Hi, a lot of our customers cut openings into pipes and vessels with a hand plasma torch, and they can't find enough people to do it. I want a six-axis collaborative arm that carries the torch and that a welder can teach by guiding it by hand. It should be rated for 10 kg at 1300 mm reach, because we'll sell it with other tools later. Base and shoulder need 120°/s, the other joints 180°/s. Every joint except the elbow should turn at least 300° each way. It should come back to a point within 0.2 mm. Two people have to lift it, so keep arm and torch under 35 kg. Shops are dusty and wet: IP54.

It bolts to tables that have four M8 holes on a 170 mm circle and two 8 mm dowels. The tool end is ISO 9409-1-50-4-M6 with an eight-pole M8 socket. The torch is a 45 A hand torch, about 430 g, with a 34 mm grip and a 16 mm lead. People will bump it, so its mount must take 100 N at the grip. Put two buttons there, one to free the arm and one to store a point. Our existing control box gives 48 V at 25 A, 40 A for two seconds, and 500 W on average. When power fails the arm has to hold itself up, and a fitter must be able to free a joint without power and swap a joint on site.

Plan for 3,000 a year at under €8,000 to make, without torch and control box. We're a machining and assembly shop. We have no furnace for light alloys, and everything is put together by hand at benches.

---

The shoulder decides this arm, so I start there. With the arm stretched out level, 10 kg at 1300 mm is 10 × 9.81 × 1.3 = 128 Nm. The arm's own weight and the torch add an estimated 134 Nm, so the shoulder has to hold about 262 Nm all day. Everything I hang beyond the elbow costs torque twice, in holding and in starting.

**Three joint sizes, one layout**

The reach splits into 612 mm of upper arm, 572.3 mm of forearm and 115.7 mm of wrist, which adds up to 1300. The two tubes lie in planes 127.8 mm apart. That leaves 127.8 − 54 − 43 = 30.8 mm between them, so the forearm folds past the upper arm. With both tubes in one plane they would meet, or the elbow would need a fork.

Each joint is a hollow coaxial module: gear, motor, brake, encoders and drive board in one housing. Planetary gears would be cheaper, but 3 arc minutes of backlash is 1.1 mm at 1300 mm, against the 0.2 mm asked. I take strain-wave gears with a ratio of 101 and buy them with their crossed-roller bearings.

One module size for all six joints would save tooling. But the large size's gear, bearing and motor weigh 4.09 kg, and the wrist size's 0.87 kg. Three large wrists would add 9.7 kg at 1.18 m or more, another 112 Nm at the shoulder. So there are three sizes. The gears pass on about 70% of the motor's torque:

- Base and shoulder: 3.9 × 101 × 0.7 = 275 Nm rated, 330 peak, against 262.
- Elbow: 140 Nm rated. The payload needs 98 N × 0.688 m = 67 Nm, and forearm, wrists and torch about 50 more.
- Wrists: 35 Nm rated. The tool face lies at most 148 mm from wrist 1's axis, which is 14.5 Nm for the payload and about 5 for the parts.

At 120°/s the large motors turn at 20 × 101 = 2,020 rpm, and the others at 3,030 rpm at 180°/s.

**Housings and tubes**

Each housing is a barrel with a side branch. Milling the large one from solid would take a block of about 151 × 162 × 164 mm, 10.8 kg, 6,000 times a year, and the cost target rules that out. On the large and elbow sizes the branch is wider inside than at its mouth, which needs a sand core, and pressure die casting can't carry one. So these are gravity die castings in A356; the wrist housing needs no core but is cast the same way. We have no furnace for them, so the foundry delivers them in T6. We turn the seats, and those of the motor and its front bearing are bored in one holding. The elbow bend is made the same way.

Between the castings I use drawn 6061-T6 tube, Ø108 and Ø86 mm with a 3 mm wall. Stiffness settles the diameter. The payload's 98 N bends the upper tube so that the tool sinks 0.43 mm; a Ø86 upper tube would double that. Turned end flanges are bonded in and clocked by a 4 mm pin.

The bearing carriers have tall posts and thin walls and no hidden hollows, so they are pressure die-cast in A380. The caps are moulded in polypropylene.

**Seams that a fitter can open**

A joint has to come out on site. At base, shoulder and elbow the seam is a groove only 9.8 mm high under the outer rings, too low for axial screws and a key. I use two-piece V-clamps in hard-anodised 7075, with two screws a seam. At the large size 6 kN in each screw, on 12° flanks with friction 0.15, draws the faces together with 2π × 6 / (2 × tan 20.5°) = 50 kN. The faces bear on a land between radius 57 and 61 mm, which begins to lift at 50 kN × 28.6 mm = 1,430 Nm. The brake and the gear's friction can pass 686 Nm at most. If the flanks run dry, with friction 0.4, the lift falls to about 800 Nm, so the MoS2 paste matters.

The wrists carry far less, 85 / 0.7 = 121 Nm at most. Twelve radial M3 screws do there: the worst takes 2 × 121 / (12 × 38.5 mm) = 0.52 kN, 104 MPa in shear against 370 for class 8.8. They are offset by 0.1 mm so that their cones pull the spigot home.

**Holding without power**

A friction brake strong enough on its own would need a large magnet. Instead a spring drops a 6 mm pin between the four arms of a steel star on the motor shaft. A dead stop would load the gear with the full shock, so the star sits between two lined washers and slips. At the large joints that is 330 N × 0.35 × 2 × 20.8 mm = 4.8 Nm at the motor, or 480 Nm at the output: above the drive's 330 and well above the 262 to be held. The elbow's slips at 200 Nm against 117, the wrists' at 85 against 20. With the cap off, a knob on the pin lifts it by hand.

**Wires through turning joints**

Drives in the control box would send 18 motor wires and all the encoder leads through the base. With a drive board in each joint, only a bus lead, 48 V, 0 V and earth pass through. They run in a steel tube down the middle, with a 22 mm bore at the large joints, and slack beyond each board takes the twist, for a life still to be tested. Electrical slip rings would allow endless turning, which nobody asked for. The wire tube turns with the output and carries a second encoder's ring beside the motor's, so the joint knows its angle within a turn when it starts. The drive board stores which turn it is in, and after a joint has been freed without power the fitter confirms it.

One large joint at peak torque and full speed takes 330 × 2.09 / 0.7 / 48 = 21 A. The supply wires are 4 mm² up to the elbow and 1.5 mm² beyond.

**The torch end**

The tool flange is turned from bar and holds a small 24 V board behind the M8 socket. The torch holder is a milled cup round the flange, so the ISO face stays standard once it is taken off. It carries both buttons, wired through the socket. A milled arm holds the torch by a hose clamp. With 100 N at the clamp, 73 mm below the arm's root, its 38 × 9 mm section sees 14 MPa. With the push at the torch's head the worst is 41, where the arm has narrowed to 22 mm, and the root sees 31, far below the alloy's 240 even if the notch doubles it. The two M5 screws then take 1.5 kN each, of the 8 that class 8.8 bears. The 16 mm lead doesn't fit the wrists' wire tubes, which have a 12 mm bore, so it runs outside, through an eye on the upper arm and a ring on the forearm.

**Putting it together**

Each module is built on the bench: motor, carrier, gear, output, brake, board. It opens from both ends again without breaking a bond. Then the arm goes up from the foot: base and shoulder, upper tube, elbow, bend, forearm, wrists, tool flange. The harness is drawn in as each seam closes. Split plastic slip rings for the dust seals, a rubber insert in each split, rubber rings, gaskets and caps close it, and the torch with its holders comes last.

**Against the brief**

One need is still missed: the travel with the torch on. The model that follows has no cure for it yet, and it must be settled before the arm is released.

- Reach: met, 1300 mm to the last axis.
- Payload: to be tested. By calculation the shoulder holds 262 of its 275 Nm, a margin of 5% that rests on the gears' 70%. The 13 Nm left let the load sit 0.13 m further out. Only 68 Nm of peak torque remain to lift it faster at full stretch, so it will start gently there.
- Speeds: to be tested under load. The motors are bought wound for 2,020 and 3,030 rpm at 48 V.
- Travel: the joints themselves turn 360° each way with the torch off, though over a table the arm meets the top first. With the torch on it is missed, because the lead's slack limits the joints. The controller stops each joint before the lead pulls tight, at limits taken on the first arm by turning the joints slowly with the lead on. Longer loops would catch on the work, so a question to the buyer: how far must each joint turn while cutting? From that the lead's path and loops have to be worked out anew. The elbow is held to 160°, where the wrist nears the shoulder.
- Repeatability: to be tested.
- Mass: 30.2 kg budgeted against 35; to be weighed.
- IP54: to be tested. Caps, turning gaps and tube seams have rubber seals. Each slip ring needs a 0.8 mm split to spring over its seam, and left open that would let dust and water past the seal. So a rubber insert fills it, flush where the dust seal runs. Acetal takes no glue, so the insert is 1 mm thick and squeezed in once the ring is on. The split stands a quarter turn from the gap between the clamp's halves, into which the insert could slip, and the dust seal in front of its upper part keeps it from coming out.
- Table pattern: met for the four M8 holes on 170 mm. The 8 mm dowel holes lie midway between them on that circle; the buyer has to say whether the table's do. Tool face and socket: met, with four M6 on 50 mm round a 31.5 mm recess, and eight poles.
- Torch mount: met on strength; whether the torch slips in its hose clamp is to be tested. Buttons: met. Guiding by hand: not shown. Without torque sensors, the controller has to offset weight and gear friction by motor current; the push left at the torch has to be worked out, then measured.
- Supply: 21 A for one large joint is inside 25 A, but six joints can't peak together, so the controller plans the moves to share it out. The 500 W average is to be tested.
- Holding up: met on torque. The motor can turn up to a quarter turn before the pin catches, which is 20 mm at the tool from the shoulder alone, plus slip; to be tested. That can pinch a hand under the torch, so a label below the two buttons on the torch holder, and the manual, warn to keep hands out of there. The warning leaves that hazard open: a second pin, an eighth of a turn round, would halve the drop and has to be tried in the model. More arms on the star wouldn't do: the pin needs about 4 ms to fall, in which the 3,030 rpm motors turn 73°, while arm and pin leave only 58 of the 90° from arm to arm free at the wrists. So at full speed the next arm strikes a pin that is only partly down. Whether it still catches has to be tested; if the arm throws it back, it needs a lighter pin, or a stronger spring and solenoid.
- Freeing a joint: met, but the arm has to be propped and the cap taken off first, six screws at a large joint. Unpropped, the arm would fall on the fitter, so a label on each cap says to prop it first. Glue doesn't hold on polypropylene, so the moulder fuses the label on with heat.
- Swapping a joint: met. The bonded tubes are changed as whole limbs.
- Cost: not costed; gears, motors and castings have to be priced against the €8,000 before release. Cast housings, moulded caps, plain tube and bought gears serve it.

The clamps and brakes rest on hand calculation, so they go on the test bench first.

design.py (build123d, millimetres) builds the pieces and their assembly, and ends with product, the parts list, where each made piece names the folder of its shop programs. Its other words: bodies: what moves as one, the first standing still; joins: how the copies of a body hold; joints: a tree, each at 0 in the pose drawn; stops: copies that meet at the end of a range; couples: gears, screws, belts and cables; springs: their two ends; cables: drawn only; order: each copy with the way it comes from, and how far; show: about six seconds of the product at work; stands: false if it is held, hung or bolted down; mounted: what a wall, door or bench holds; carries: the load of its use; yearly: how many are made in a year; spec: the ratings, loads, sizes and flows of such a product; drives: what moves each axis; tools: tool points with their payload. Part 1 of 4:

FILE: design.py
"""Six-axis collaborative arm, 1300 mm reach and 10 kg payload, with a plasma torch."""

import functools
import math
from collections import defaultdict
from dataclasses import dataclass
from typing import NamedTuple

from build123d import *


# ---- Axes
SHOULDER_HEIGHT = 127.3
UPPER_ARM, FOREARM = 612, 572.3
SHOULDER_OFFSET, FOREARM_STEP = 176, 127.8
WRIST_PITCH, TOOL_REACH = 115.7, 92.2
UPPER_ANGLE, FOREARM_ANGLE, WRIST_ANGLE = 73.5, 21, -12  # above level
TOOL_TILT, TOOL_TURN = 27, 110
ELBOW_FOLD = 160  # the joint itself turns 360 each way, but beyond this the wrist nears the shoulder
RATIO = 101  # of all six gears, with the circular spline as output

# ---- Fits and allowances
PLAY, REGISTER, GLUE_GAP, PRESS = 0.04, 0.02, 0.06, 0.02  # on diameter; spigots are finished to H7/g6, and REGISTER, H6/g5, centres gear and motor
LEAD_IN = 0.5
STOCK, POURED, DRAFT = 0.6, 1.2, 1.2  # stock on pressure and on gravity die castings
PITCH = {2.5: 0.45, 3: 0.5, 4: 0.7, 5: 0.8, 6: 1, 8: 1.25}
CLEARANCE = {3: 3.4, 4: 4.5, 5: 5.5, 6: 6.6, 8: 8.5}
HEAD, COUNTERBORE = {3: 5.5, 4: 7, 5: 8.5, 6: 10}, {4: 8, 5: 9.5}  # ISO 4762
O_RING, O_GROOVE = 0.8, (1.1, 0.6)

# ---- Seams
LIP_OVER = 1.3  # a wrist's lip reaches this far into the skirt of the next housing, and a band as far past its seam
SPIGOT_PAST, DRAW = 1.5, 0.1
DOWEL_D, DOWEL_L, DOWEL_Z, NOTCH_W = 3, 6, -3, 3.5
VEE_TIP, VEE_H, VEE_ANGLE, VEE_PILOT, VEE_WALL = 2, 2.3, 12, 4.5, 6
VEE_LAND, VEE_RELIEF = 4, 0.3  # the faces bear only on a land at their rim
DIAMOND_LAND, DIAMOND_ANGLE, DIAMOND_PLAY = 0.8, 30, 0.02  # of the head of a clamped seam's dowel
CLAMP_SPLIT, CLAMP_SIDE, CLAMP_CLEAR, CLAMP_HEAD_PLAY = 2, 0.2, 0.3, 0.5
BRANCH_WALL = 4.5

# ---- Sizes that all joints share
PILOT, SPLINE_SPIGOT = 1.5, (2.7, 2.5)  # the spigot: its radius beyond the flexspline's bore, and its height
BEARING_W, TUBE_BEARING_W, SEAL_W = 7, 4, 4
WAVE_T, WAVE_GAP, WAVE_FREE = 0.5, 0.7, 1.3  # the washer under the front bearing
WEB_T, WEB_FILLET, TUBE_HUB_WALL, HUB_PIN, HUB_PIN_Z = 1, 1, 3, (2, 4), 2.4  # of the output flange; the pin from the hub's end
CARRIER_T, CARRIER_SPIGOT, POST_D = 3.5, 2.5, 6.5
STAR_T, STAR_ARMS, STAR_ARM_W, STAR_OVER, WASHER_T = 2, 4, 7, 0.8, 1.6
DISC_SPARE, SHIM_T, SHIM_W, TAIL_RELIEF = 0.35, 0.6, 2.5, (1, 0.25)  # the disc spring's travel left to flat; the relief: width, depth
BRAKE_ANGLE, HEAD_ANGLE, KEY_ANGLE = 90, 135, 166  # at KEY_ANGLE a key reaches the set screws between the posts
PIN_D, PIN_L, PIN_NECK_D, PIN_STEM_D, PIN_STROKE = 6, 10.5, 4, 3, 3
BUSH_D, BUSH_L, TOWER_D, BUTTRESS, STAR_SLOT_PAST, CLIP_CLEAR = 8, 8, 14.4, (22, 4), 1.5, 0.5
SOLENOID_D, SOLENOID_L, SOLENOID_NOSE, SOLENOID_FLATS = 19, 11, (10, 0.75, 4), 17  # the nose: thread, pitch, length
PLUNGER_D, ARMATURE, KNOB = 5, (9, 2.5), (10, 2.5)
SPRING_D, SPRING_WIRE, SPRING_L, SPRING_FREE, SPRING_COILS = 5.8, 0.45, 6.5, 16, 8  # 3.2 N drawn back, 2.2 N dropped
SET_SCREW = 2.5
BOARD_T, BOARD_TAB, LEAD_NOTCH_PAST, PAD_T, PAD_GAP, HEAD_SIZE = 1.6, 33, 5, 1, 0.8, (3.6, 6, 3)
GROMMET_RIM, GROMMET_BELOW, GROMMET_GRIP, GROMMET_X, THROAT_X = 1, 2.7, 1, 0.5, 1  # the wires' row lies off the axis, and is plumb at THROAT_X
LUG_D, LUG_T, LUG_W, LUG_BARREL, LUG_L, LUG_OUT, EARTH_Y = 6.4, 0.7, 2.4, (3.8, 6), 11, 7, -12.3
WIRE_D = {0.75: 1.9, 1.5: 2.4, 2.5: 3, 4: 3.7}  # over the insulation, by mm2: fine-stranded, thin wall, 150 deg C
BUS_D, COIL_LEAD_D, WIRE_GAP = 2.4, 1.2, 0.2
THICK, THIN = (BUS_D, WIRE_D[4], WIRE_D[4], WIRE_D[2.5]), (BUS_D, *[WIRE_D[1.5]] * 3)  # the harness up to the elbow and beyond: bus, the supply's two, earth
BEND_RATIO = 3.3  # a cable's least radius, in diameters
# Heights above the top of the stator sleeve
HUB_TOP, TAIL_STEP, STAR_SLOT_Z, CLIP_ROOM_TOP, SET_SCREW_Z = 6, 5.7, 6.5, 15.3, 16.1
SHAFT_END, OUTPUT_RING_Z, ENCODER_TOP, SOLENOID_Z, BOARD_Z = 17.3, 17.8, 21.8, 23, 25.5
STAR_Z = TAIL_STEP + WASHER_T
PIN_TIP = STAR_Z + STAR_T + 0.5
SPRING_Z, SOLENOID_TOP = PIN_TIP + PIN_L, SOLENOID_Z + SOLENOID_L
ARMATURE_Z, KNOB_Z = SOLENOID_TOP - 1 - ARMATURE[1], SOLENOID_TOP + PIN_STROKE + 0.3


class Plug(NamedTuple):
    """A right-angle header with its plug in it. The mouth is at x = 0, and the wires leave along +x."""

    length: float
    width: float
    height: float
    ways: tuple = ()  # y of each pin that goes through the board
    pin_x: float = 0
    pin_d: float = 0
    cup: tuple = (0, 0)  # the solder cups that stand out of the mouth: diameter, length
    travel: float = 0  # to pull the plug


POWER_PLUG = Plug(27, 15.7, 8.4, (3.6, -3.6), -24.5, 2.7, (4.3, 4.5), 7.5)  # XT60: minus, plus
HARNESS_PLUG = Plug(20, 10.2, 5.2, (2.5, -2.5), -18.3, 1.9, (2.4, 2.5), 5.5)  # XT30: plus, minus
LARGE_MOTOR_PLUG = POWER_PLUG._replace(width=20.4, ways=(6, 0, -6))  # MR60
MOTOR_PLUG = HARNESS_PLUG._replace(width=13.6, ways=(3.5, 0, -3.5))  # MR30
BUS_PLUG, SMALL_PLUG, PORT_PLUG = Plug(8, 7, 4.3), Plug(7, 7.7, 3.4), Plug(7, 10.4, 3)

# ---- Caps and seams
CAP_GAP, CAP_LIP, CAP_PROUD, CAP_DRAFT, CAP_TILT, CAP_SHIFT, CAP_SEAT = 0.4, 3.8, 1, 11, 6, 1.2, 2.5
CAP_RELIEF, CAP_RIB_W, CAP_PANEL = 0.7, 2.5, (153, 18, 21)  # on the wrists' deep side; the panel: angle, width, top above the rim's lowest point
GASKET_T, GASKET_SQUEEZED = 3, 2
SLIP_T, SLIP_COLLAR, SLIP_SPLIT, WIPE, STRETCH = 1.2, 2.6, 0.8, 0.5, 1.1
CAP_LABEL_D, LABEL_T, INSERT_T = 40, 0.2, 1


@dataclass(frozen=True)
class Size:
    """One of the three joint modules. z runs from the housing's output face toward the cap, +x along its branch."""

    name: str
    r: float  # barrel
    branch_r: float
    branch_z: float
    branch_x: float  # the branch's shoulder
    blend: float
    rim: tuple  # above the branch's axis: far side, middle, branch side
    cap_top: float  # above the branch's axis
    cap_edge: float
    cap_wall: float
    cap_screw_r: float
    cap_angles: tuple
    scallop: tuple  # width, depth
    seam: float  # from a shoulder to the next housing
    lip_d: float
    spigot_d: float
    spigot_bore: float
    seam_screws: tuple  # count, thread, length
    vee: tuple  # of a clamped seam: tip radius; the screws from the axis; their heads, and the mouths over them, from the split
    dowel: tuple  # of a clamped seam: diameter of its head, of its shank, length of each, from the axis
    flange_z: float
    flange_t: float
    gear: int  # catalogue size
    gear_d: float
    spline_d: float
    spline_t: float
    cup_d: float
    race_t: float  # outer ring and brim
    gear_screws: tuple  # count, thread, length, circle, first angle
    flange_screws: tuple  # count, thread, length, circle
    o_rings: tuple  # bores: at the brim, at the circular spline
    floor_t: float
    stator: tuple  # outside, bore, stack, end turns, stack above the front bearing
    bearing: tuple  # number, bore, outside
    wave: tuple  # the wave washer: waves, newtons as fitted
    nose_d: float
    rotor_seat_d: float
    tail_d: float
    tail_flat: float
    shaft_bore: float
    washer_d: float
    disc: tuple  # the brake's spring: outside, thickness, free height, newtons as fitted
    clip: tuple  # DIN 471: groove, thickness, lug, back, hole, clear diameter
    pin_r: float  # the brake's pin from the axis
    tube_d: float
    web_d: float
    tube_bearing: tuple  # number, outside
    set_screw_l: float
    carrier_angle: float
    board_r: float
    board_hole_d: float
    posts: tuple  # under the board, besides the one for the earth
    stage: tuple  # the row of power transistors: from the axis, length, width
    lead: tuple  # where the motor's three wires come up
    motor_wire: float  # mm2
    plugs: tuple  # the supply's toward the tube and toward the branch, and the motor's
    outlet: tuple  # the branch's plug: its heading, its mouth along that and to the left of it, and how far its bus plug stands back
    rating: tuple  # N m rated and peak, degrees a second, peak amperes rms

    seat_r = property(lambda s: (s.bearing[2] + PRESS) / 2)  # H7
    lip_r = property(lambda s: s.lip_d / 2)
    neck_r = property(lambda s: s.vee[0] - VEE_H)
    lip_top = property(lambda s: -s.seam / 2 if s.vee else LIP_OVER)  # here the two sides of a seam bear on each other
    lip_end = property(lambda s: s.branch_x + s.seam + s.lip_top)
    cast_lip_r = property(lambda s: (s.vee[0] if s.vee else s.lip_r) + POURED)
    spigot_end = property(lambda s: s.lip_top - VEE_PILOT if s.vee else -s.seam - SPIGOT_PAST)
    head_z = property(lambda s: s.lip_top + s.flange_screws[1] + 0.4 if s.vee else s.flange_under)  # of the flange's screws
    flange_under = property(lambda s: s.flange_z - s.flange_t)
    race_z = property(lambda s: s.flange_z + s.spline_t + 0.5)
    floor_z = property(lambda s: s.race_z + s.race_t)
    wave_z = property(lambda s: s.flange_z + 1)
    wave_top = property(lambda s: s.wave_z + s.spline_t + 9)
    seal_z = property(lambda s: s.floor_z + 1)
    seal_d = property(lambda s: s.bearing[1] + 7)
    front_z = property(lambda s: s.floor_z + 5.5)
    washer_z = property(lambda s: s.front_z - WAVE_GAP)
    stator_r = property(lambda s: s.stator[0] / 2)
    stack_z = property(lambda s: s.front_z + BEARING_W + s.stator[4])
    stator_top = property(lambda s: s.stack_z + s.stator[2] + s.stator[3])
    sleeve_z = property(lambda s: s.stator_top + 1 + CARRIER_SPIGOT)
    rear_z = property(lambda s: s.sleeve_z - CARRIER_SPIGOT)
    shim_z = property(lambda s: STAR_Z + STAR_T + WASHER_T + s.disc[1] + DISC_SPARE)
    clip_z = property(lambda s: s.shim_z + SHIM_T)
    clip_room_r = property(lambda s: s.clip[5] / 2 + CLIP_CLEAR)
    hub_r = property(lambda s: s.tube_d / 2 + TUBE_HUB_WALL)
    tube_seal_w = property(lambda s: SEAL_W if s.tube_d >= 20 else 3)
    boss_r = property(lambda s: s.stator_r + 5.5)
    encoder_r = property(lambda s: s.washer_d / 2)
    board_z = property(lambda s: s.sleeve_z + BOARD_Z)
    screw_z = property(lambda s: -1.13 * s.seam_screws[1])  # the heads just pass the next housing's skirt
    drop_x = property(lambda s: s.stator_r + (9.2 if s.plugs[1] is POWER_PLUG else 7.5))  # the harness runs down here
    lead_d = property(lambda s: WIRE_D[s.motor_wire])
    lead_w = property(lambda s: 3 * s.lead_d + 4 * WIRE_GAP)  # of the notch that takes the three side by side


LARGE = Size(
    "Large", r=75.5, branch_r=74.7, branch_z=85, branch_x=SHOULDER_OFFSET - 85 - 9.8, blend=14,
    rim=(32, 58, 79), cap_top=87, cap_edge=11, cap_wall=3, cap_screw_r=61, cap_angles=(30, 90, 150, 210, 270, 330), scallop=(9, 8.5), seam=9.8,
    lip_d=145, spigot_d=88, spigot_bore=80, seam_screws=(2, 4, 16), vee=(61, 65.5, 7, 18), dowel=(6, 4, 6.5, 52.5), flange_z=6, flange_t=7,
    gear=32, gear_d=142, spline_d=110, spline_t=14, cup_d=80, race_t=30,
    gear_screws=(12, 5, 40, 132, 22.5), flange_screws=(16, 5, 30, 100), o_rings=(120, 89), floor_t=4.5,
    stator=(115, 70, 26, 7, 8.5), bearing=(6808, 40, 52), wave=(6, 120), nose_d=35, rotor_seat_d=43, tail_d=38, tail_flat=1, shaft_bore=29,
    washer_d=45, disc=(44.5, 0.65, 1.45, 330), clip=(36, 1.75, 5.8, 4.2, 2.5, 50.2), pin_r=32.5,
    tube_d=25, web_d=80, tube_bearing=(6705, 32), set_screw_l=4, carrier_angle=22.5,
    board_r=56, board_hole_d=20, posts=((-36, 36), (-26, -43), (26, -43)), stage=(43, 38, 6.5),
    lead=(-33, -28), motor_wire=2.5, plugs=(POWER_PLUG, POWER_PLUG, LARGE_MOTOR_PLUG), outlet=(0, 44, 0, 3), rating=(275, 330, 120, 20))
ELBOW = Size(
    "Elbow", r=58.5, branch_r=56.2, branch_z=61, branch_x=63, blend=10,
    rim=(10, 38, 60), cap_top=68, cap_edge=9, cap_wall=2.5, cap_screw_r=46.5, cap_angles=(45, 135, 225, 315), scallop=(8, 7.5), seam=9.8,
    lip_d=109, spigot_d=67, spigot_bore=60, seam_screws=(2, 3, 16), vee=(46, 50, 6, 9), dowel=(4, 3, 5.5, 39.5), flange_z=5, flange_t=6,
    gear=25, gear_d=110, spline_d=85, spline_t=10, cup_d=62, race_t=22,
    gear_screws=(12, 4, 30, 102, 22.5), flange_screws=(16, 4, 25, 77), o_rings=(93, 69), floor_t=4,
    stator=(85, 53, 20, 5, 3.5), bearing=(6807, 35, 47), wave=(5, 80), nose_d=28, rotor_seat_d=38, tail_d=32, tail_flat=1, shaft_bore=23,
    washer_d=40, disc=(39.5, 0.5, 1.25, 160), clip=(30.3, 1.5, 5.2, 3.6, 2.5, 43), pin_r=28.5,
    tube_d=20, web_d=60, tube_bearing=(6704, 27), set_screw_l=4, carrier_angle=22.5,
    board_r=47, board_hole_d=14, posts=((-21, 37), (-24.5, -31), (24.5, -31)), stage=(34.5, 38, 6.5),
    lead=(-30, -19.5), motor_wire=1.5, plugs=(HARNESS_PLUG, POWER_PLUG, MOTOR_PLUG), outlet=(-25, 25, 16.5, 4), rating=(140, 150, 180, 14))
WRIST = Size(
    "Wrist", r=45, branch_r=44.2, branch_z=57, branch_x=WRIST_PITCH - 57 - 7.5, blend=12,
    rim=(18, 36, 48), cap_top=55.5, cap_edge=7, cap_wall=2.2, cap_screw_r=35, cap_angles=(60, 180, 300), scallop=(7, 6), seam=7.5,
    lip_d=83, spigot_d=77, spigot_bore=68.5, seam_screws=(12, 3, 8), vee=(), dowel=(), flange_z=4.5, flange_t=5,
    gear=20, gear_d=84, spline_d=70, spline_t=7.5, cup_d=49, race_t=19,
    gear_screws=(12, 3, 25, 77.5, 15), flange_screws=(16, 3, 20, 62), o_rings=(71, 56), floor_t=3.5,
    stator=(60, 38, 12, 4, 5), bearing=(6805, 25, 37), wave=(4, 55), nose_d=21, rotor_seat_d=28, tail_d=24, tail_flat=0.6, shaft_bore=17,
    washer_d=30, disc=(29.5, 0.35, 0.95, 90), clip=(22.9, 1.2, 4.4, 3, 2, 33.2), pin_r=23.5,
    tube_d=15, web_d=52, tube_bearing=(6702, 21), set_screw_l=3, carrier_angle=45,
    board_r=37, board_hole_d=14, posts=((27, 18.5), (-27.5, 17), (-18, -27)), stage=(28.5, 24, 5),
    lead=(-24.5, -16.5), motor_wire=0.75, plugs=(HARNESS_PLUG, HARNESS_PLUG, MOTOR_PLUG), outlet=(-21, 21.5, 13.5, 10), rating=(35, 56, 180, 6))
SIZES = (LARGE, ELBOW, WRIST)

FOOT_D, FOOT_RIM, FOOT_FLOOR, FOOT_CIRCLE, FOOT_SPOT_D, FOOT_SEAT = 190, 13, 4, 170, 16, 11
FOOT_Z, FOOT_ROOM_D = LARGE.branch_z - SHOULDER_HEIGHT, 132
INLET_D, INLET_Z, INLET_X, INLET_SPOT_D = 20, FOOT_Z + 15, 80, 26

# ---- Tubes and bend
UPPER_D, FORE_D = 108, 86
TUBE_WALL, SEAT_WALL, BEND_WALL = 3, 2.8, 4.2
SLEEVE_L, SLEEVE_LAND, GLUE_BED, TUBE_PIN = 25, 3, 0.12, (4, 6)
BEND_R, BEND_LEGS = ELBOW.branch_r, (FOREARM_STEP - ELBOW.branch_z - ELBOW.seam, 59)


class TubeEnd(NamedTuple):
    size: Size
    tube_d: float
    flare: float  # from the band to the tube
    pin_angle: float = 180  # the cross pins lie on the arm's far side


SHOULDER_FLANGE, UPPER_END = TubeEnd(LARGE, UPPER_D, 10), TubeEnd(ELBOW, UPPER_D, 3)
FOREARM_FLANGE, FOREARM_END = TubeEnd(ELBOW, FORE_D, 10), TubeEnd(WRIST, FORE_D, 3, 0)
UPPER_SPAN = UPPER_ARM - LARGE.branch_x - LARGE.seam - ELBOW.branch_x - ELBOW.seam
FORE_SPAN = FOREARM - BEND_LEGS[1] - ELBOW.seam - WRIST.branch_x - WRIST.seam
UPPER_L = UPPER_SPAN - 2 * LIP_OVER - SHOULDER_FLANGE.flare - UPPER_END.flare
FORE_L = FORE_SPAN - 2 * LIP_OVER - FOREARM_FLANGE.flare - FOREARM_END.flare

# ---- Tool flange: ISO 9409-1-50-4-M6
TOOL_Z = WRIST.branch_z - TOOL_REACH
TOOL_BOSS_D, TOOL_BOSS_H, TOOL_RECESS_D, TOOL_CIRCLE, TOOL_PIN_D = 63, 6.5, 31.5, 50, 6
TOOL_ROOM_D, TOOL_FLOOR, TOOL_BOARD_R, TOOL_SPACER, TOOL_BOARD_ANGLES = 68, -23, 32, 2.5, (90, 210, 330)
SOCKET_Z, SOCKET_D, SOCKET_FLAT, SOCKET_SEAT = -16.5, 10, 14, (13, 6)  # the seat inside: its flat length, the width of its pocket
SOCKET_BACK, SOCKET_WALL, SOCKET_FACE = 32.6, (34.6, 41.5), 43.5  # from the axis
SOCKET_KEY, SOCKET_PLAY, SOCKET_SHOULDER, SOCKET_SEAL_T, SOCKET_NUT_D = 4.5, 0.1, (12.6, 1.5), 0.6, 13  # the key: a flat on its thread, from its axis
TOOL_PLUG_D, TOOL_PLUG_OUT, TOOL_PLUG_LEG = 9, 18.5, 20
TOOL_PLUG_X = SOCKET_FACE + TOOL_PLUG_OUT - TOOL_PLUG_D / 2  # of its leg
TIE_X, TIE_Y, TIE_W, TIE_T, TIE_HOLE_D = -7, (-5.2, 7.8), 2.5, 1, 3

# ---- Torch and its holder
HOLDER_R, HOLDER_TOP, HOLDER_BOTTOM, HOLDER_BORE = 57, -8, TOOL_Z - 9, 90.4
LOBE_X, LOBE_Y, LOBE_R = 65, 19, 10
BUTTON_Y, BUTTON_Z, BUTTON_D, BUTTON_L = 15, -23, 12, 10
HOLDER_LABEL = (10, 34, -37.5)  # height, width, and where its middle lies, below the buttons
LAMP_HOLE_D, LAMP_HOLE_Z = 3, -12
POCKET_X, POCKET_Y, POCKET_TOP, WELL, WELL_TOP = (48, 61.5), 21.5, -33.5, (8, 6), -21  # for the buttons' wires, with a well up to each button
PLUG_SLOT, SLOT_FLOOR = (40, 62.5, 13), -28  # from, to, width; the holder passes over the tool's plug, and a cover then shuts the slot
COVER_T, COVER_W, COVER_R, COVER_PLAY, COVER_SCREW = 3, 29, 5, 0.2, (57, 9.5)  # flush with the top
LEG_SEAL, LEG_SEAT_D, LEG_HOLE_D, DRAIN = (7, 10, 4), 9.8, 8.5, (3, 41)  # the seal: bore, outside, height; the drain: diameter, from the axis
LID_T, LID_SCREW, LID_SEAL_T, LID_SEAL_SQUEEZED, LID_SEAL_RIM = 1.5, (51, 27), 2, 1.4, 2
TORCH_ANGLE, TORCH_X, TORCH_R = 56, 72, 17
ARM_X, ARM_FOOT, ARM_L, ARM_HALF, ARM_SCREW = (31, 48, 57), 16, 102, (19, 11), (37, 10)
TORCH_BAND_Z, TORCH_BAND_W, BAND_T = TOOL_Z - 98, 22, 0.5

# ---- Lead holders
LEAD_D = 16
COLLAR_AT, COLLAR_T, COLLAR_WALL, COLLAR_SPLIT, COLLAR_EAR, COLLAR_EDGE = 308, 15, 8, 0.5, (77, 9), 1
EYE_X, EYE_D, EYE_BORE, COLLAR_SCREWS = -110, 48, 30, (70, -75)
SADDLE_AT, SADDLE_SIZE, SADDLE_TOP, SADDLE_GROOVE, SADDLE_SCREW = 256, (94, 30), 55, (20, 47), 34
STRIP_SIZE, STRIP_R, SADDLE_R, STRAP_W = (84, 18, 4), 4, 2, 7.5
GUIDE_D, GUIDE_BORE, GUIDE_W, GUIDE_H, GUIDE_TURN = 52, 30, 16, 34, 55
GUIDE_STUD = 11

ON_FLOOR = (Align.CENTER, Align.CENTER, Align.MIN)
UP, DOWN = Vector(0, 0, 1), Vector(0, 0, -1)


# ---- Sketches and holes
def tan(angle):
    return math.tan(math.radians(angle))


def polar(r, angle, z=0.0):
    return Vector(r * math.cos(math.radians(angle)), r * math.sin(math.radians(angle)), z)


def spaced(count, first=0.0):
    return [first + 360 * k / count for k in range(count)]


def steps(corners):
    """A closed outline as (x, y, radius of the arc that ends there: + turning left, 0 a line).
    A corner is (x, y), (x, y, chamfer) or (x, y, 0, fillet)."""
    out = []
    for before, (x, y, *more), after in zip(corners[-1:] + corners[:-1], corners, corners[1:] + corners[:1]):
        leg, radius = (*more, 0, 0)[:2]
        here = Vector(x, y)
        back, on = ((Vector(*p[:2]) - here).normalized() for p in (before, after))
        if radius:
            leg = radius / tan(back.get_angle(on) / 2)
        if leg:
            a, b = here + back * leg, here + on * leg
            out += [(a.X, a.Y, 0), (b.X, b.Y, math.copysign(radius, on.cross(back).Z))]
        else:
            out.append((x, y, 0))
    return out


def outline(corners, plane=Plane.XZ):
    points = steps(corners)
    with BuildSketch(plane) as sketch:
        with BuildLine():
            for a, b in zip(points[-1:] + points, points):
                if b[2]:
                    RadiusArc(a[:2], b[:2], -b[2])
                elif math.dist(a[:2], b[:2]) > 1e-6:
                    Line(a[:2], b[:2])
        make_face()
    return sketch.sketch


def ring_profile(bore, d, z0, z1, edge=0.0):
    return [(bore / 2, z0, edge), (d / 2, z0, edge), (d / 2, z1, edge), (bore / 2, z1, edge)]


def turned(corners):
    with BuildPart() as piece:
        revolve(outline(corners), Axis.Z)
    return piece.part


class Bore(NamedTuple):
    """A drilled hole. With thread, d is the thread's size and thread its depth."""

    at: Vector
    along: Vector
    d: float
    depth: float
    thread: float = 0
    sink: float = 0
    pitch: float = 0
    reamed: bool = False

    core = property(lambda h: round(h.d - (h.pitch or PITCH[h.d]), 2) if h.thread else h.d)


def tapped(at, along, d, thread, pitch=0):
    return Bore(at, along, d, thread + 2 * (pitch or PITCH[d]), thread, pitch=pitch)


@functools.cache
def hole_shape(d, core, depth, thread, sink):
    mouth = [(sink / 2 + 1, -1), (d / 2, (sink - d) / 2)] if sink else [(d / 2, -0.5)]
    threaded = [(d / 2, thread), (core / 2, thread)] if thread else []
    return turned([(0, mouth[0][1]), *mouth, *threaded, (core / 2, depth), (0, depth + 0.3 * core)])


def drill(holes):
    """Cuts the holes from the part that is being built."""
    add([Plane(h.at, z_dir=h.along) * hole_shape(h.d, h.core, h.depth, h.thread, h.sink) for h in holes], mode=Mode.SUBTRACT)


def on_circle(z, circle, angles, along, d, depth):
    return [Bore(polar(circle / 2, a, z), along, d, depth) for a in angles]


def moved(holes, place):
    return [h._replace(at=(place * Pos(h.at)).position, along=(Location((0, 0, 0), place.orientation) * Pos(h.along)).position) for h in holes]


# ---- Seams: a spigot stands in a lip, under the rings or a band. z = 0 is the next housing's face
# At base, shoulder and elbow a V-clamp draws the two faces together. Its halves are hard-anodised, its flanks get MoS2 paste, and its
# class 12.9 screws 4.2 N m, which is 6 kN (elbow 1.9 N m, 3.5 kN); the ears then bear 230 MPa (145). It draws with 50 kN (29), and the land
# begins to lift at 1430 N m (620), twice what the brake and the gear's friction can pass. Dry, with friction 0.4, it is still 800 N m (345).
# Friction on land and flanks holds 860 N m (375) of torque or more, so that the dowel only clocks the seam.
# At the wrists radial screws do it: their threads lie DRAW beyond their countersinks, so that the cones pull the spigot home
def seam_angles(s):
    """The tips lie between the heads of the flange's screws. Four such places stay free, one of them for the pin."""
    return [a for a in spaced(s.seam_screws[0] + 4) if a % 90]


def dowel_hole(s, along, d):
    *_, length, r = s.dowel
    return Bore(Vector(r, 0, s.lip_top), along, d, length + 0.5, reamed=True)


def lip_holes(s):
    if s.vee:
        return [dowel_hole(s, DOWN, s.dowel[0])]
    d, wall = s.seam_screws[1], (s.lip_d - s.spigot_d) / 2
    return [Bore(polar(s.lip_r, a, s.screw_z - DRAW), polar(-1, a), CLEARANCE[d], wall + 1, sink=2.24 * d + 0.3) for a in seam_angles(s)]


def spigot_holes(s):
    if s.vee:
        return [dowel_hole(s, UP, s.dowel[1])]
    wall = (s.spigot_d - s.spigot_bore) / 2
    screws = [tapped(polar(s.spigot_d / 2, a, s.screw_z), polar(-1, a), s.seam_screws[1], wall + 1.5) for a in seam_angles(s)]
    return [*screws, Bore(Vector(s.spigot_d / 2, 0, DOWEL_Z), Vector(-1, 0, 0), DOWEL_D, wall + 1.5)]


def flank(s, r, side):
    """The point of the V's upper (+1) or lower (-1) flank at the radius r."""
    return r, s.lip_top + side * (VEE_TIP + (s.vee[0] - r) * tan(VEE_ANGLE))


def lip_profile(s):
    """From the foot of the bore over the lip's end down to the shoulder."""
    bore = s.spigot_d / 2
    if s.vee:
        land, relief = s.vee[0] - VEE_LAND, s.lip_top - VEE_RELIEF
        return [(bore, s.spigot_end - 1), (bore, relief, LEAD_IN), (land - VEE_RELIEF, relief), (land, s.lip_top), (s.vee[0], s.lip_top, 0.3),
                flank(s, s.vee[0], -1), flank(s, s.neck_r, -1), (s.neck_r, -s.seam)]
    return [(bore, s.spigot_end - 1), (bore, s.lip_top, LEAD_IN), (s.lip_r, s.lip_top, 0.3), (s.lip_r, -s.seam)]


def spigot_profile(s):
    """From the end of the bore round the spigot up to its shoulder."""
    r = (s.spigot_d - PLAY) / 2
    spigot = [(s.spigot_bore / 2, s.spigot_end, LEAD_IN), (r, s.spigot_end, LEAD_IN), (r, s.lip_top)]
    return [*spigot, (s.vee[0], s.lip_top, 0.3), flank(s, s.vee[0], 1), flank(s, s.neck_r, 1), (s.neck_r, 0)] if s.vee else spigot


def clamp_profile(s):
    bore, root, low, top = s.neck_r + CLAMP_CLEAR, s.vee[0] + CLAMP_CLEAR, CLAMP_SIDE - s.seam, -CLAMP_SIDE
    return [(bore, low, 0.3), (s.lip_r, low, 0.3), (s.lip_r, top, 0.3), (bore, top, 0.3), flank(s, bore, 1), flank(s, root, 1), flank(s, root, -1), flank(s, bore, -1)]


def clamp_holes(s):
    """A screw passes one end of a half, and its other end is tapped."""
    (_, d, length), (_, x, head, _) = s.seam_screws, s.vee
    return [Bore(Vector(x, head, s.lip_top), Vector(0, -1, 0), CLEARANCE[d], head),
            tapped(Vector(-x, CLAMP_SPLIT / 2, s.lip_top), Vector(0, 1, 0), d, length - head + 1)]


def head_seat_d(s):
    """A head lies in a round seat, whose outer wall stiffens the ear. Above it the seat opens to the outside, so that it leaves no feather edge."""
    return HEAD[s.seam_screws[1]] + CLAMP_HEAD_PLAY


def make_clamp_half(s):
    with BuildPart() as half:
        revolve(outline(clamp_profile(s)), Axis.Z)
        split(bisect_by=Plane.ZX.offset(CLAMP_SPLIT / 2), keep=Keep.TOP)
        with Locations(Plane(clamp_holes(s)[0].at, z_dir=(0, 1, 0))):
            Cylinder(head_seat_d(s) / 2, s.lip_r, align=ON_FLOOR, mode=Mode.SUBTRACT)
        with Locations((s.vee[1], s.vee[3], s.lip_top)):
            Box(s.lip_r, s.lip_r, head_seat_d(s), align=(Align.MIN, Align.MIN, Align.CENTER), mode=Mode.SUBTRACT)
        drill(clamp_holes(s))
    return half.part


def dowel_notch(s):
    """The spring pin in the spigot slides into this notch and brings the screw holes into line."""
    with BuildPart() as notch:
        with Locations((s.lip_r, 0, DOWEL_Z - DOWEL_D / 2 - 0.5)):
            Box(s.lip_d - s.spigot_d + 2, NOTCH_W, 8, align=ON_FLOOR)
    return notch.part


def branch(s):
    """The seam at the end of a housing's branch."""
    return Location(Plane((s.branch_x + s.seam, 0, s.branch_z), x_dir=(0, 0, 1), z_dir=(1, 0, 0)))


def slip_ring_profile(s):
    r, z, top = s.lip_r + 0.05, -s.seam, -0.3
    lean = (top - z) * tan(0.6)
    return [(r, z), (s.r - 0.5, z), (s.r - 0.5, z + SLIP_COLLAR), (r + SLIP_T + lean, z + SLIP_COLLAR), (r + SLIP_T, top), (r + lean, top)]


def make_slip_ring(s):
    """Split, so that it springs over the clamp or lip and hides the screws."""
    with BuildPart() as ring:
        revolve(outline(slip_ring_profile(s)), Axis.Z)
        with Locations((-s.r, 0, 0)):
            Box(20, SLIP_SPLIT, 30, mode=Mode.SUBTRACT)
    return ring.part


def make_split_insert(s):
    """Squeezed into the slip ring's split, flush with the ring, but drawn at its free width. It is caught between the clamp or lip and the flat ring."""
    with BuildPart() as insert:
        revolve(outline(slip_ring_profile(s)), Axis.Z)
        with Locations((-s.r, 0, 0)):
            Box(20, INSERT_T, 30, mode=Mode.INTERSECT)
    return insert.part


def flat_ring_profile(s):
    """Turns with the housing, on whose face it stands; its lip is pressed onto the slip ring's collar and runs there."""
    r, collar = s.lip_r + SLIP_T + 0.3, -s.seam + SLIP_COLLAR
    tip = (r + s.r - 0.5) / 2
    return [(r, collar + 1.5), (tip - 0.2, collar - WIPE), (tip + 0.2, collar - WIPE), (s.r - 0.1, collar + 1), (s.r - 0.1, 0, 0, 0.5), (r, 0)]


def band_profile(s):
    """Covers the screws of a seam that doesn't turn. It is moulded smaller than its seat, and drawn so."""
    r, bore = s.branch_r, s.lip_r - STRETCH
    return [(bore, -s.seam), (r, -s.seam), (r, LIP_OVER, 0, 0.6), (bore, LIP_OVER)]


def make_flat_ring(s):
    return turned(flat_ring_profile(s))


def make_band(s):
    return turned(band_profile(s))


# ---- Housing
@functools.cache
def under_rim(s, lift=0.0):
    """All that lies below the slanted, arched rim on which the cap sits."""
    far, middle, near = (s.branch_z + z + lift for z in s.rim)
    arch = Edge.make_three_point_arc((-s.r, 0, far), (0, 0, middle), (s.r, 0, near))
    return Solid.make_cylinder(arch.radius, 4 * s.r, Plane(arch.arc_center - Vector(0, 2 * s.r, 0), x_dir=(0, 0, -1), z_dir=(0, 1, 0)))


@functools.cache
def housing_skin(s):
    """Barrel and branch, blended into a tee, with the lip as cast."""
    with BuildPart() as skin:
        with Locations((0, 0, -s.r)):
            Cylinder(s.r, s.branch_z + 3 * s.r, align=ON_FLOOR, rotation=(0, 0, 180))
        with BuildSketch(Plane.YZ):
            with Locations((0, s.branch_z)):
                Circle(s.branch_r)
        extrude(amount=2 * s.r)
        fillet([e for e in skin.edges() if e.geom_type not in (GeomType.LINE, GeomType.CIRCLE)], s.blend)
        lip, top, shoulder = s.cast_lip_r, s.lip_top + POURED, -s.seam + POURED
        rim = [(3 * s.r, shoulder)] if s.vee else [(s.r + 6, shoulder - 0.4), (3 * s.r, shoulder - 0.4)]  # sand forms a clamp's flange, without draft
        end = [(0, top), (lip, top), (lip, shoulder), *rim, (3 * s.r, -3 * s.r), (0, -3 * s.r)]
        add(branch(s) * turned(end), mode=Mode.INTERSECT)
        add(under_rim(s), mode=Mode.INTERSECT)
        split(bisect_by=Plane.XY.offset(-POURED), keep=Keep.TOP)
    return skin.part


def gear_room(s):
    r, floor = s.gear_d / 2 - POURED, s.floor_z - POURED
    return turned([(0, -5), (r, -5), (r - (floor + 5) * tan(DRAFT), floor, 0, 1.5), (0, floor)])


@functools.cache
def motor_room(s):
    """The room under the cap: hub, stator sleeve, and a rib over each gear screw. Four of the ribs rise to the carrier."""
    top, floor, sleeve = s.branch_z + s.rim[2] + 5, s.floor_z + s.floor_t, s.sleeve_z + POURED
    hub, lean = s.front_z + BEARING_W, lambda height: height * tan(DRAFT)
    seat, wall = s.bearing[2] / 2, s.r - 2.6
    corners = [
        (0, s.floor_z - POURED), (s.bearing[1] / 2, s.floor_z - POURED), (s.bearing[1] / 2 + 0.3, s.washer_z + POURED), (seat - POURED - 0.2, s.washer_z + POURED, 0, 1.5), (seat - POURED, hub),
        (seat + 3, hub), (seat + 3.5, floor, 0, 1.5), (s.stator_r - POURED - lean(sleeve - floor), floor, 0, 1.5), (s.stator_r - POURED, sleeve),
        (s.stator_r + 2.6, sleeve), (s.stator_r + 2.6 + lean(sleeve - floor), floor, 0, 2.5), (wall - lean(top - floor), floor, 0, 2.5), (wall, top), (0, top)]
    count, d, _, _, first = s.gear_screws
    with BuildPart() as room:
        revolve(outline(corners), Axis.Z)
        for angle in spaced(count, first):
            tall = (angle - s.carrier_angle) % 90 == 0
            height = (min(s.sleeve_z - 3, s.branch_z + s.rim[0] - 2) if tall else s.floor_z + 2 * d + 6) - floor + 1
            with BuildSketch(Plane.XY.offset(floor - 1).rotated((0, 0, angle))):
                with Locations((s.stator_r + 1, 0)):
                    Rectangle(s.r - s.stator_r, max(d + 3.6, 7) + 2 * lean(height), align=(Align.MIN, Align.CENTER))
            extrude(amount=height, taper=DRAFT, mode=Mode.SUBTRACT)
        flanks = [f for f in room.faces().filter_by(GeomType.PLANE) if abs(f.normal_at().Z) < 0.1]
        fillet([e for f in flanks for e in f.edges().sort_by(Axis.Z)[:-1]], 1.5)
        with Locations(*(polar(s.boss_r - 0.6, a, floor - 1) for a in spaced(4, s.carrier_angle))):
            Cone(3.2 + lean(sleeve - floor), 3.2, sleeve - floor + 1, align=ON_FLOOR, mode=Mode.SUBTRACT)
    return room.part


@functools.cache
def branch_room(s, core_print=5):
    """The hollow of the branch, with a pocket on each side behind a clamped seam's flange, and the window through which the harness enters it."""
    r, deep, barrel = s.spigot_d / 2 - POURED, s.branch_x + s.seam, s.r + 0.3
    with BuildPart() as room:
        if s.vee:
            wide, back = s.branch_r - BRANCH_WALL, -s.seam - VEE_WALL
            add(branch(s) * turned([(0, back), (wide, back, 0, 6), (wide, -deep), (0, -deep)]))
            Box(6 * s.r, 2 * math.sqrt(barrel ** 2 - (s.branch_x - VEE_WALL - 5) ** 2), 6 * s.r, mode=Mode.SUBTRACT)
        add(branch(s) * turned([(0, core_print), (r, core_print), (r - (deep + core_print) * tan(0 if s.vee else DRAFT), -deep), (0, -deep)]))
        Cylinder(barrel, 6 * s.r, mode=Mode.SUBTRACT, rotation=(0, 0, 180))
        with BuildSketch(Plane.YZ.offset(s.r + 2)):
            with Locations((0, s.branch_z + 0.3 * r)):
                RectangleRounded(26, 0.6 * r + 20, 10)
        extrude(amount=-9.5, taper=3)
    return room.part


@functools.cache
def housing_casting(s):
    with BuildPart() as casting:
        add(housing_skin(s))
        with Locations((0, 0, s.floor_z)):
            Cylinder(s.boss_r + 4, s.sleeve_z + POURED - s.floor_z, align=ON_FLOOR)
        add(branch_room(s) - motor_room(s), mode=Mode.SUBTRACT)
        add(motor_room(s), mode=Mode.SUBTRACT)
        add(gear_room(s), mode=Mode.SUBTRACT)
    return casting.part


def gear_seat_profile(s):
    """Bored from the output side: the mouth, the gear's register and its floor."""
    mouth, step = s.lip_r + 0.8, s.flange_z + 3
    return [(s.r + 6, 0), (mouth, 0, 0.3), (mouth, step), (s.gear_d / 2, step + 1.5), (s.gear_d / 2, s.floor_z), (0, s.floor_z), (0, -3), (s.r + 6, -3)]


def motor_seat_profile(s):
    """Bored from the cap side in one holding: sleeve top, stator seat, bearing seat and seal seat."""
    seat, hub = s.seat_r, s.front_z + BEARING_W
    return [
        (s.boss_r + 3.2, s.sleeve_z), (s.stator_r, s.sleeve_z, LEAD_IN), (s.stator_r, s.stack_z), (seat + LEAD_IN, s.stack_z),
        (seat + LEAD_IN, hub), (seat, hub - LEAD_IN), (seat, s.washer_z), (s.seal_d / 2, s.washer_z, 0.3), (s.seal_d / 2, s.seal_z),
        (s.bearing[1] / 2 + 1.5, s.seal_z), (s.bearing[1] / 2 + 1.5, s.floor_z - 1.5), (0, s.floor_z - 1.5), (0, s.sleeve_z + 2), (s.boss_r + 3.2, s.sleeve_z + 2)]


def lip_cut(s):
    """What is machined off a cast lip."""
    top = LIP_OVER + 2
    with BuildPart() as cut:
        revolve(outline([(0, s.spigot_end - 1), *lip_profile(s), (s.r + 7, -s.seam), (s.r + 7, top), (0, top)]), Axis.Z)
        if not s.vee:
            add(dowel_notch(s))
    return cut.part


def housing_holes(s):
    count, d, length, circle, first = s.gear_screws
    gear = [tapped(polar(circle / 2, a, s.floor_z), UP, d, length - s.race_t + 1.5 * PITCH[d]) for a in spaced(count, first)]
    carrier = [tapped(polar(s.boss_r, a, s.sleeve_z), DOWN, 3, 7.5) for a in spaced(4, s.carrier_angle)]
    return gear + carrier + moved(lip_holes(s), branch(s))


def make_housing(s):
    with BuildPart() as housing:
        add(housing_casting(s))
        revolve(outline(gear_seat_profile(s)), Axis.Z, mode=Mode.SUBTRACT)
        revolve(outline(motor_seat_profile(s)), Axis.Z, mode=Mode.SUBTRACT)
        add(branch(s) * lip_cut(s), mode=Mode.SUBTRACT)
        drill(housing_holes(s))
    return housing.part


# ---- Cap
def crown_size(s):
    """Radius of the cap's top, and how far its dome falls there."""
    return 0.88 * s.r, 0.04 * s.r


def crown_place(s):
    """The middle of the cap's dome."""
    return Pos(-CAP_SHIFT, 0, s.branch_z + s.cap_top) * Rot(0, -CAP_TILT, 0)


@functools.cache
def crown(s, wall=0.0):
    """The cap's tilted, domed cup; with wall, the room inside it."""
    r, fall = crown_size(s)
    dome, deep = r * r / (2 * fall) - wall, 1.2 * s.r
    edge = (r - wall, -fall - wall)
    with BuildPart() as cup:
        with BuildSketch(Plane.XZ) as half:
            with BuildLine():
                Polyline(edge, (edge[0] + (deep + edge[1]) * tan(CAP_DRAFT), -deep), (0, -deep), (0, -wall))
                RadiusArc((0, -wall), edge, dome)
            make_face()
            fillet(half.vertices().sort_by_distance(edge)[0], s.cap_edge - wall)
        revolve(axis=Axis.Z)
    return crown_place(s) * Rot(0, 0, 12) * cup.part


def cap_seats(s):
    """Where the head of each cap screw bears."""
    spots = [polar(s.cap_screw_r, a) for a in s.cap_angles]
    return [p + UP * round(s.branch_z + s.cap_top + p.X * tan(CAP_TILT) - crown_size(s)[1] - s.scallop[1], 1) for p in spots]


def scallops(s, wall=0.0):
    """The notches in the cap's edge in which the screws sit; with wall, the bosses round them."""
    with BuildPart() as notches:
        for seat, angle in zip(cap_seats(s), s.cap_angles):
            with BuildSketch(Plane(seat + DOWN * CAP_SEAT * bool(wall), x_dir=polar(1, angle), z_dir=UP)):
                with Locations((8, 0)):
                    SlotCenterToCenter(16, s.scallop[0] + 2 * wall)
            extrude(amount=16, taper=-4)
    return notches.part


def cap_holes(s):
    with BuildPart() as pins:
        with Locations(*(seat + DOWN * CAP_SEAT for seat in cap_seats(s))):
            Cone(1.75, 1.7, CAP_SEAT, align=ON_FLOOR)
    return pins.part


def cap_relief(s):
    """A rib from the deep side's screw down to the lip, and a raised panel beside it."""
    angle, width, top = CAP_PANEL
    with BuildPart() as relief:
        for turn, across, high in ((180, CAP_RIB_W, cap_seats(s)[1].Z), (angle, width, s.branch_z + s.rim[0] + top)):
            with Locations(Rot(0, 0, turn) * Pos(s.r / 2, 0, 0)):
                Box(s.r, across, high, align=(Align.MIN, Align.CENTER, Align.MIN))
        add(crown(s, -CAP_RELIEF), mode=Mode.INTERSECT)
    return relief.part


@functools.cache
def cap_skin(s):
    with BuildPart() as skin:
        with Locations((0, 0, s.branch_z + s.rim[1])):
            Cone(s.r + CAP_PROUD + s.r * tan(0.6), s.r + CAP_PROUD - s.r * tan(0.6), 2 * s.r)
        add(under_rim(s, CAP_GAP + CAP_LIP), mode=Mode.INTERSECT)
        add(crown(s))
        if s is WRIST:
            add(cap_relief(s))
        add(under_rim(s, CAP_GAP), mode=Mode.SUBTRACT)
        add(scallops(s), mode=Mode.SUBTRACT)
    return skin.part


@functools.cache
def cap_room(s):
    """The hollow, and a rebate in the lip that holds and hides the gasket."""
    with BuildPart() as room:
        Cylinder(s.r - 0.1, 3 * s.r, align=ON_FLOOR)
        add(under_rim(s, GASKET_SQUEEZED), mode=Mode.INTERSECT)
        add(crown(s, s.cap_wall) - scallops(s, 1.6))
    return room.part


def make_cap(s):
    with BuildPart() as cap:
        add(cap_skin(s))
        add(cap_room(s), mode=Mode.SUBTRACT)
        add(cap_holes(s), mode=Mode.SUBTRACT)
    return cap.part


def make_cap_label(s):
    """Tells the fitter to prop the arm before the cap comes off. It is bent like the dome."""
    (r, fall), edge = crown_size(s), CAP_LABEL_D / 2
    dome = r * r / (2 * fall)
    low = math.sqrt(dome * dome - edge * edge) - dome
    with BuildPart() as label:
        with BuildSketch(Plane.XZ):
            with BuildLine():
                RadiusArc((0, 0), (edge, low), dome)
                Line((edge, low), (edge, low + LABEL_T))
                RadiusArc((edge, low + LABEL_T), (0, LABEL_T), -dome)
                Line((0, LABEL_T), (0, 0))
            make_face()
        revolve(axis=Axis.Z)
    return label.part


def make_gasket(s):
    with BuildPart() as gasket:
        revolve(outline(ring_profile(2 * (s.r - 0.2 - GASKET_T), 2 * (s.r - 0.2), 0, 3 * s.r)), Axis.Z)
        add(under_rim(s, GASKET_T), mode=Mode.INTERSECT)
        add(under_rim(s), mode=Mode.SUBTRACT)
    return gasket.part


# ---- Made pieces inside a joint
def flange_profile(s):
    """As turned, before the recess round its hub is milled."""
    seat, pilot, top, shoulder = s.tube_d / 2 - 0.5, (s.spline_d + REGISTER) / 2, s.flange_z + PILOT, spigot_profile(s)[-1][1]
    return [(seat, s.spigot_end, 0.3), *spigot_profile(s)[1:], (s.lip_r, shoulder, 0.3), (s.lip_r, top, 0.3), (pilot, top, LEAD_IN), (pilot, s.flange_z), (seat, s.flange_z, 0.3)]


def recess_profile(s):
    """It leaves the wire tube's hub on a thin web, which is stiff in torsion but lets the tube tilt: the tube's far end follows its bearing
    with 70 N a millimetre at most. At the wrists the flange's screws bear on a step in it."""
    web, rim, bore = s.flange_z - WEB_T, s.web_d / 2, s.spigot_bore / 2
    step = [(rim, s.flange_under), (bore, s.flange_under)] if rim < bore else []
    return [(s.hub_r, s.spigot_end), (s.hub_r, web, 0, WEB_FILLET), (rim, web, 0, WEB_FILLET), *step, (bore, s.spigot_end)]


def hub_pin_hole(s, outside, depth):
    return Bore(Vector(-outside, 0, s.spigot_end + HUB_PIN_Z), Vector(1, 0, 0), HUB_PIN[0], depth)


def hub_pin_holes(s):
    """The way for drill and punch through the spigot, and the pin's hole in the hub."""
    return [hub_pin_hole(s, s.spigot_d / 2, (s.spigot_d - s.spigot_bore) / 2 + 1)._replace(d=HUB_PIN[0] + 0.5), hub_pin_hole(s, s.hub_r, TUBE_HUB_WALL + 1.5)]


def spline_holes(s, z, depth):
    count, d, _, circle = s.flange_screws
    return on_circle(z, circle, spaced(count, 180 / count), DOWN, CLEARANCE[d], depth)


def flange_holes(s):
    return spline_holes(s, s.flange_z, s.flange_z - s.head_z + 0.5)

def make_output_flange(s):
    with BuildPart() as flange:
        revolve(outline(flange_profile(s)), Axis.Z)
        revolve(outline(recess_profile(s)), Axis.Z, mode=Mode.SUBTRACT)
        if s.vee:
            with Locations(*(h.at for h in spline_holes(s, s.head_z, 0))):
                Cylinder(COUNTERBORE[s.flange_screws[1]] / 2, s.seam, align=(Align.CENTER, Align.CENTER, Align.MAX), mode=Mode.SUBTRACT)
        drill(flange_holes(s) + spigot_holes(s) + hub_pin_holes(s))
    return flange.part


def wire_tube_seats(s):
    """Ground seats as (diameter, from, to): in the flange, the journal for lip seal and bearing, under the encoder's ring."""
    seat, ring = s.tube_d - 1, s.sleeve_z + OUTPUT_RING_Z
    return [(seat - REGISTER, s.spigot_end, s.flange_z), (s.tube_d - REGISTER, s.flange_z, ring), (seat - REGISTER, ring, s.sleeve_z + ENCODER_TOP)]


def wire_tube_profile(s, grind=0.0):
    """Bonded and pinned in the output flange's hub. Its far end runs in a bearing in the motor shaft, and carries the output encoder's ring."""
    (seat, z0, z1), (r, _, z2), (ring, _, top) = [(d / 2 + grind, a, b) for d, a, b in wire_tube_seats(s)]
    bore, edge = s.tube_d / 2 - 1.5, 0.3 + grind
    return [(bore, z0, LEAD_IN), (seat, z0, edge), (seat, z1), (r, z1), (r, z2 - 1 - 5 * grind), (r - grind - 0.2, z2), (ring, z2), (ring, top, edge), (bore, top, LEAD_IN)]


def tube_pin_hole(s):
    return hub_pin_hole(s, s.tube_d / 2, 2.5)


def make_wire_tube(s):
    with BuildPart() as tube:
        revolve(outline(wire_tube_profile(s)), Axis.Z)
        drill([tube_pin_hole(s)])
    return tube.part


def shaft_seats(s):
    """Ground seats as (diameter, from, to): wave generator, front bearing and seal, rotor, rear bearing."""
    journal = s.bearing[1] + PRESS / 2
    return [(s.nose_d + PRESS, s.wave_z + SEAL_W, s.wave_top), (journal, s.wave_top, s.front_z + BEARING_W),
            (s.rotor_seat_d - GLUE_GAP, s.stack_z - 1, s.rear_z), (journal, s.rear_z, s.sleeve_z + TAIL_STEP)]


def shaft_profile(s, grind=0.0):
    (nose, z0, z1), (journal, _, z2), (rotor, z3, z4), (_, _, z5) = [(d / 2 + grind, a, b) for d, a, b in shaft_seats(s)]
    bore, collar, tail, top = s.shaft_bore / 2, s.rotor_seat_d / 2, (s.tail_d - PLAY) / 2, s.sleeve_z + SHAFT_END
    seat, mouth = (s.tube_bearing[1] - PRESS) / 2, z5 + TUBE_BEARING_W + 0.5
    return [(bore, z0, 0.3), (nose, z0, LEAD_IN), (nose, z1), (journal, z1, 0.8), (journal, z2), (collar, z2), (collar, z2 + 1), (collar + 1.5, z2 + 2), (collar + 1.5, z3),
            (rotor, z3), (rotor, z4, 0.3), (journal, z4), (journal, z5 - 0.6 - 4 * grind), (journal - grind - 0.1, z5), (tail, z5), (tail, top, 0.3),
            (seat + 0.1, top, 0.2), (seat + 0.1, mouth + 0.5), (seat, mouth), (seat, z5), (bore, z5)]


def clip_groove(s):
    """DIN 471: diameter, from, to."""
    return s.clip[0], s.sleeve_z + s.clip_z - 0.1, s.sleeve_z + s.clip_z + s.clip[1]


def tail_relief(s):
    """At the tail's shoulder, so that the first friction washer lies flat on it: diameter, from, to."""
    width, depth = TAIL_RELIEF
    return s.tail_d - 2 * depth, s.sleeve_z + TAIL_STEP, s.sleeve_z + TAIL_STEP + width


def nose_flat(s):
    return s.nose_d / 2 - 0.7


def tail_flat(s):
    return s.tail_d / 2 - s.tail_flat


def make_motor_shaft(s):
    """The flat on the nose drives the gear; the two on the tail hold the friction washers and take the encoder's set screw."""
    with BuildPart() as shaft:
        revolve(outline(shaft_profile(s)), Axis.Z)
        for d, z0, z1 in (tail_relief(s), clip_groove(s)):
            revolve(outline(ring_profile(d, d + 6, z0, z1)), Axis.Z, mode=Mode.SUBTRACT)
        with Locations((nose_flat(s), 0, 0)):
            Box(3, s.nose_d, s.wave_top - 1, align=(Align.MIN, Align.CENTER, Align.MIN), mode=Mode.SUBTRACT)
        with Locations((0, 0, s.sleeve_z + TAIL_STEP)), PolarLocations(tail_flat(s), 2):
            Box(3, s.tail_d, SHAFT_END, align=(Align.MIN, Align.CENTER, Align.MIN), mode=Mode.SUBTRACT)
    return shaft.part


def brake_place(s):
    """On the brake pin's axis, level with the top of the stator sleeve."""
    return Rot(0, 0, BRAKE_ANGLE) * Pos(s.pin_r, 0, s.sleeve_z)


def board_edge(s):
    """The board's straight side, past which the harness goes down."""
    return s.stator_r + 3


def board_seats(s):
    """The first takes the earth's lugs."""
    return [Vector(x, y, s.board_z) for x, y in ((board_edge(s) - 4, EARTH_Y), *s.posts)]


def post_tops(s):
    return board_seats(s) + [seat + DOWN * CAP_SEAT for seat in cap_seats(s)]


def stage_outline(s):
    with BuildSketch() as stage:
        with Locations((0, -s.stage[0])):
            SlotOverall(*s.stage[1:])
    return stage.sketch


def make_thermal_pad(s):
    with BuildPart() as pad:
        extrude(stage_outline(s), PAD_T)
    return pad.part


def lead_place(s):
    """On the middle one of the motor's wires where it has come up, with x outward."""
    x, y = s.lead
    return Pos(x, y, 0) * Rot(0, 0, math.degrees(math.atan2(y, x)))


def lead_foot(s):
    """How far inward of that the wires leave the stator's end turns."""
    return max(0, math.hypot(*s.lead) - s.stator_r + 4)


@functools.cache
def carrier_casting(s):
    """A plate with the rear bearing's hub, the brake's tower, a wall that takes the heat of the power transistors, and posts for board and cap."""
    z, seat, rim = s.sleeve_z, s.bearing[2] / 2, s.stator_r + 3.3
    under, top, ledge = z - STOCK, z + CARRIER_T, s.rear_z + BEARING_W - STOCK
    tower, lean = SOLENOID_Z + STOCK - CARRIER_T, lambda height: height * tan(1)
    with BuildPart() as casting:
        revolve(outline([
            (0, s.rear_z), (seat + 3.2, s.rear_z), (seat + 3.6, under, 0, 0.8), (s.stator_r - 3.2, under, 0, 0.8),
            (s.stator_r - 2.8, s.rear_z), (s.stator_r + STOCK - 0.2, s.rear_z), (s.stator_r + STOCK, under), (rim, under), (rim - 0.25, top),
            (seat + 3.4, top, 0, 0.8), (seat + 3, z + HUB_TOP), (0, z + HUB_TOP)]), Axis.Z)
        with Locations(*(polar(s.boss_r, a, under) for a in spaced(4, s.carrier_angle))):
            Cone(4.1, 3.85, top - under, align=ON_FLOOR)
        with Locations(*(polar(s.cap_screw_r, a, under) for a in s.cap_angles)):
            Cone(5.1, 4.85, top - under, align=ON_FLOOR)
        with Locations(*((p.X, p.Y, under) for p in board_seats(s))):
            Cone(4.3, 4.05, top - under, align=ON_FLOOR)
        for p in post_tops(s):
            with Locations((p.X, p.Y, top)):
                Cone(POST_D / 2 + lean(p.Z - top), POST_D / 2, p.Z - top, align=ON_FLOOR)
        for a, b in ((a, polar(s.cap_screw_r, angle, a.Z)) for a in board_seats(s) for angle in s.cap_angles):
            if (a - b).length < POST_D + 3:  # a web where two posts stand too close for the die
                with BuildSketch(Plane((a + b) / 2 + DOWN * 2, x_dir=b - a, z_dir=UP)):
                    Rectangle((a - b).length, 3)
                extrude(amount=BOARD_Z - CARRIER_T - 2, dir=DOWN, taper=-1)
        extrude(Pos(0, 0, s.board_z - PAD_GAP) * stage_outline(s), BOARD_Z - PAD_GAP - CARRIER_T, dir=DOWN, taper=-1)
        with Locations(brake_place(s) * Pos(0, 0, CARRIER_T)):
            Cone(TOWER_D / 2 + lean(tower), TOWER_D / 2, tower, align=ON_FLOOR)
        with BuildSketch(brake_place(s) * Pos(TOWER_D / 2 - BUTTRESS[1] / 2 - 0.5, 0, PIN_TIP + BUSH_L)):
            SlotOverall(*BUTTRESS, rotation=90)
        extrude(amount=PIN_TIP + BUSH_L - CARRIER_T, dir=DOWN, taper=-1)
        floor = PIN_TIP - PIN_STROKE + STOCK
        with Locations(brake_place(s) * Pos(0, 0, floor)):
            Cone(PIN_D / 2 - STOCK, BUSH_D / 2 - STOCK, SOLENOID_Z + STOCK - floor, align=ON_FLOOR, mode=Mode.SUBTRACT)
        revolve(outline([(0, s.rear_z), (seat - STOCK + 0.1, s.rear_z), (seat - STOCK - 0.3, ledge), (seat - 2.5, ledge), (seat - 2.3, z + HUB_TOP),
                         (seat - 2.3 + lean(BOARD_Z), z + HUB_TOP + BOARD_Z), (0, z + HUB_TOP + BOARD_Z)]), Axis.Z, mode=Mode.SUBTRACT)
        with BuildSketch(lead_place(s) * Pos(10 - lead_foot(s), 0, s.rear_z - 0.5)):
            SlotCenterToCenter(20, s.lead_w)
        extrude(amount=CARRIER_SPIGOT + CARRIER_T + 1, taper=-2, mode=Mode.SUBTRACT)
    return casting.part


def carrier_seat_profile(s):
    """Cut in one holding: bearing seat, then spigot and face."""
    seat, spigot = s.seat_r, s.stator_r - REGISTER / 2
    ledge, low = s.rear_z + BEARING_W, s.rear_z - 1
    return ([(0, low), (seat + LEAD_IN + 1, low), (seat, s.rear_z + LEAD_IN), (seat, ledge), (0, ledge)],
            [(spigot - LEAD_IN - 1, low), (s.r, low), (s.r, s.sleeve_z), (spigot, s.sleeve_z), (spigot, s.rear_z + LEAD_IN)])


def carrier_holes(s):
    screws = on_circle(s.sleeve_z + CARRIER_T, 2 * s.boss_r, spaced(4, s.carrier_angle), DOWN, CLEARANCE[3], CARRIER_T + 0.5)
    return screws + [tapped(p, DOWN, 3, 8) for p in post_tops(s)]


def solenoid_hole(s):
    d, pitch, length = SOLENOID_NOSE
    return Bore((brake_place(s) * Pos(0, 0, SOLENOID_Z)).position, DOWN, d, length + 3 * pitch, length + 1.5 * pitch, pitch=pitch)


# In the tower, as diameter and floor: the bush's seat, and the pocket on whose floor the pin stops
TOWER_BORES = ((BUSH_D, PIN_TIP), (CLEARANCE[PIN_D], PIN_TIP - PIN_STROKE))


def tower_reliefs(s):
    """Round the axis, as radius, from, to: the slot through which the star's arms pass, and room for the circlip's lugs."""
    return (s.pin_r + STAR_SLOT_PAST, STAR_SLOT_Z, PIN_TIP), (s.clip_room_r, PIN_TIP, CLIP_ROOM_TOP)


def make_carrier(s):
    with BuildPart() as carrier:
        add(carrier_casting(s))
        for cut in carrier_seat_profile(s):
            revolve(outline(cut), Axis.Z, mode=Mode.SUBTRACT)
        for d, floor in TOWER_BORES:
            with Locations(brake_place(s) * Pos(0, 0, floor)):
                Cylinder(d / 2, SOLENOID_Z, align=ON_FLOOR, mode=Mode.SUBTRACT)
        with Locations(brake_place(s) * Pos(0, 0, SOLENOID_Z)):  # the solenoid's seat is faced
            Cylinder(TOWER_D / 2 + 0.5, 2 * STOCK, align=ON_FLOOR, mode=Mode.SUBTRACT)
        for r, z0, z1 in tower_reliefs(s):
            with Locations((0, 0, s.sleeve_z + z0)):
                Cylinder(r, z1 - z0, align=ON_FLOOR, mode=Mode.SUBTRACT)
        drill([*carrier_holes(s), solenoid_hole(s)])
    return carrier.part
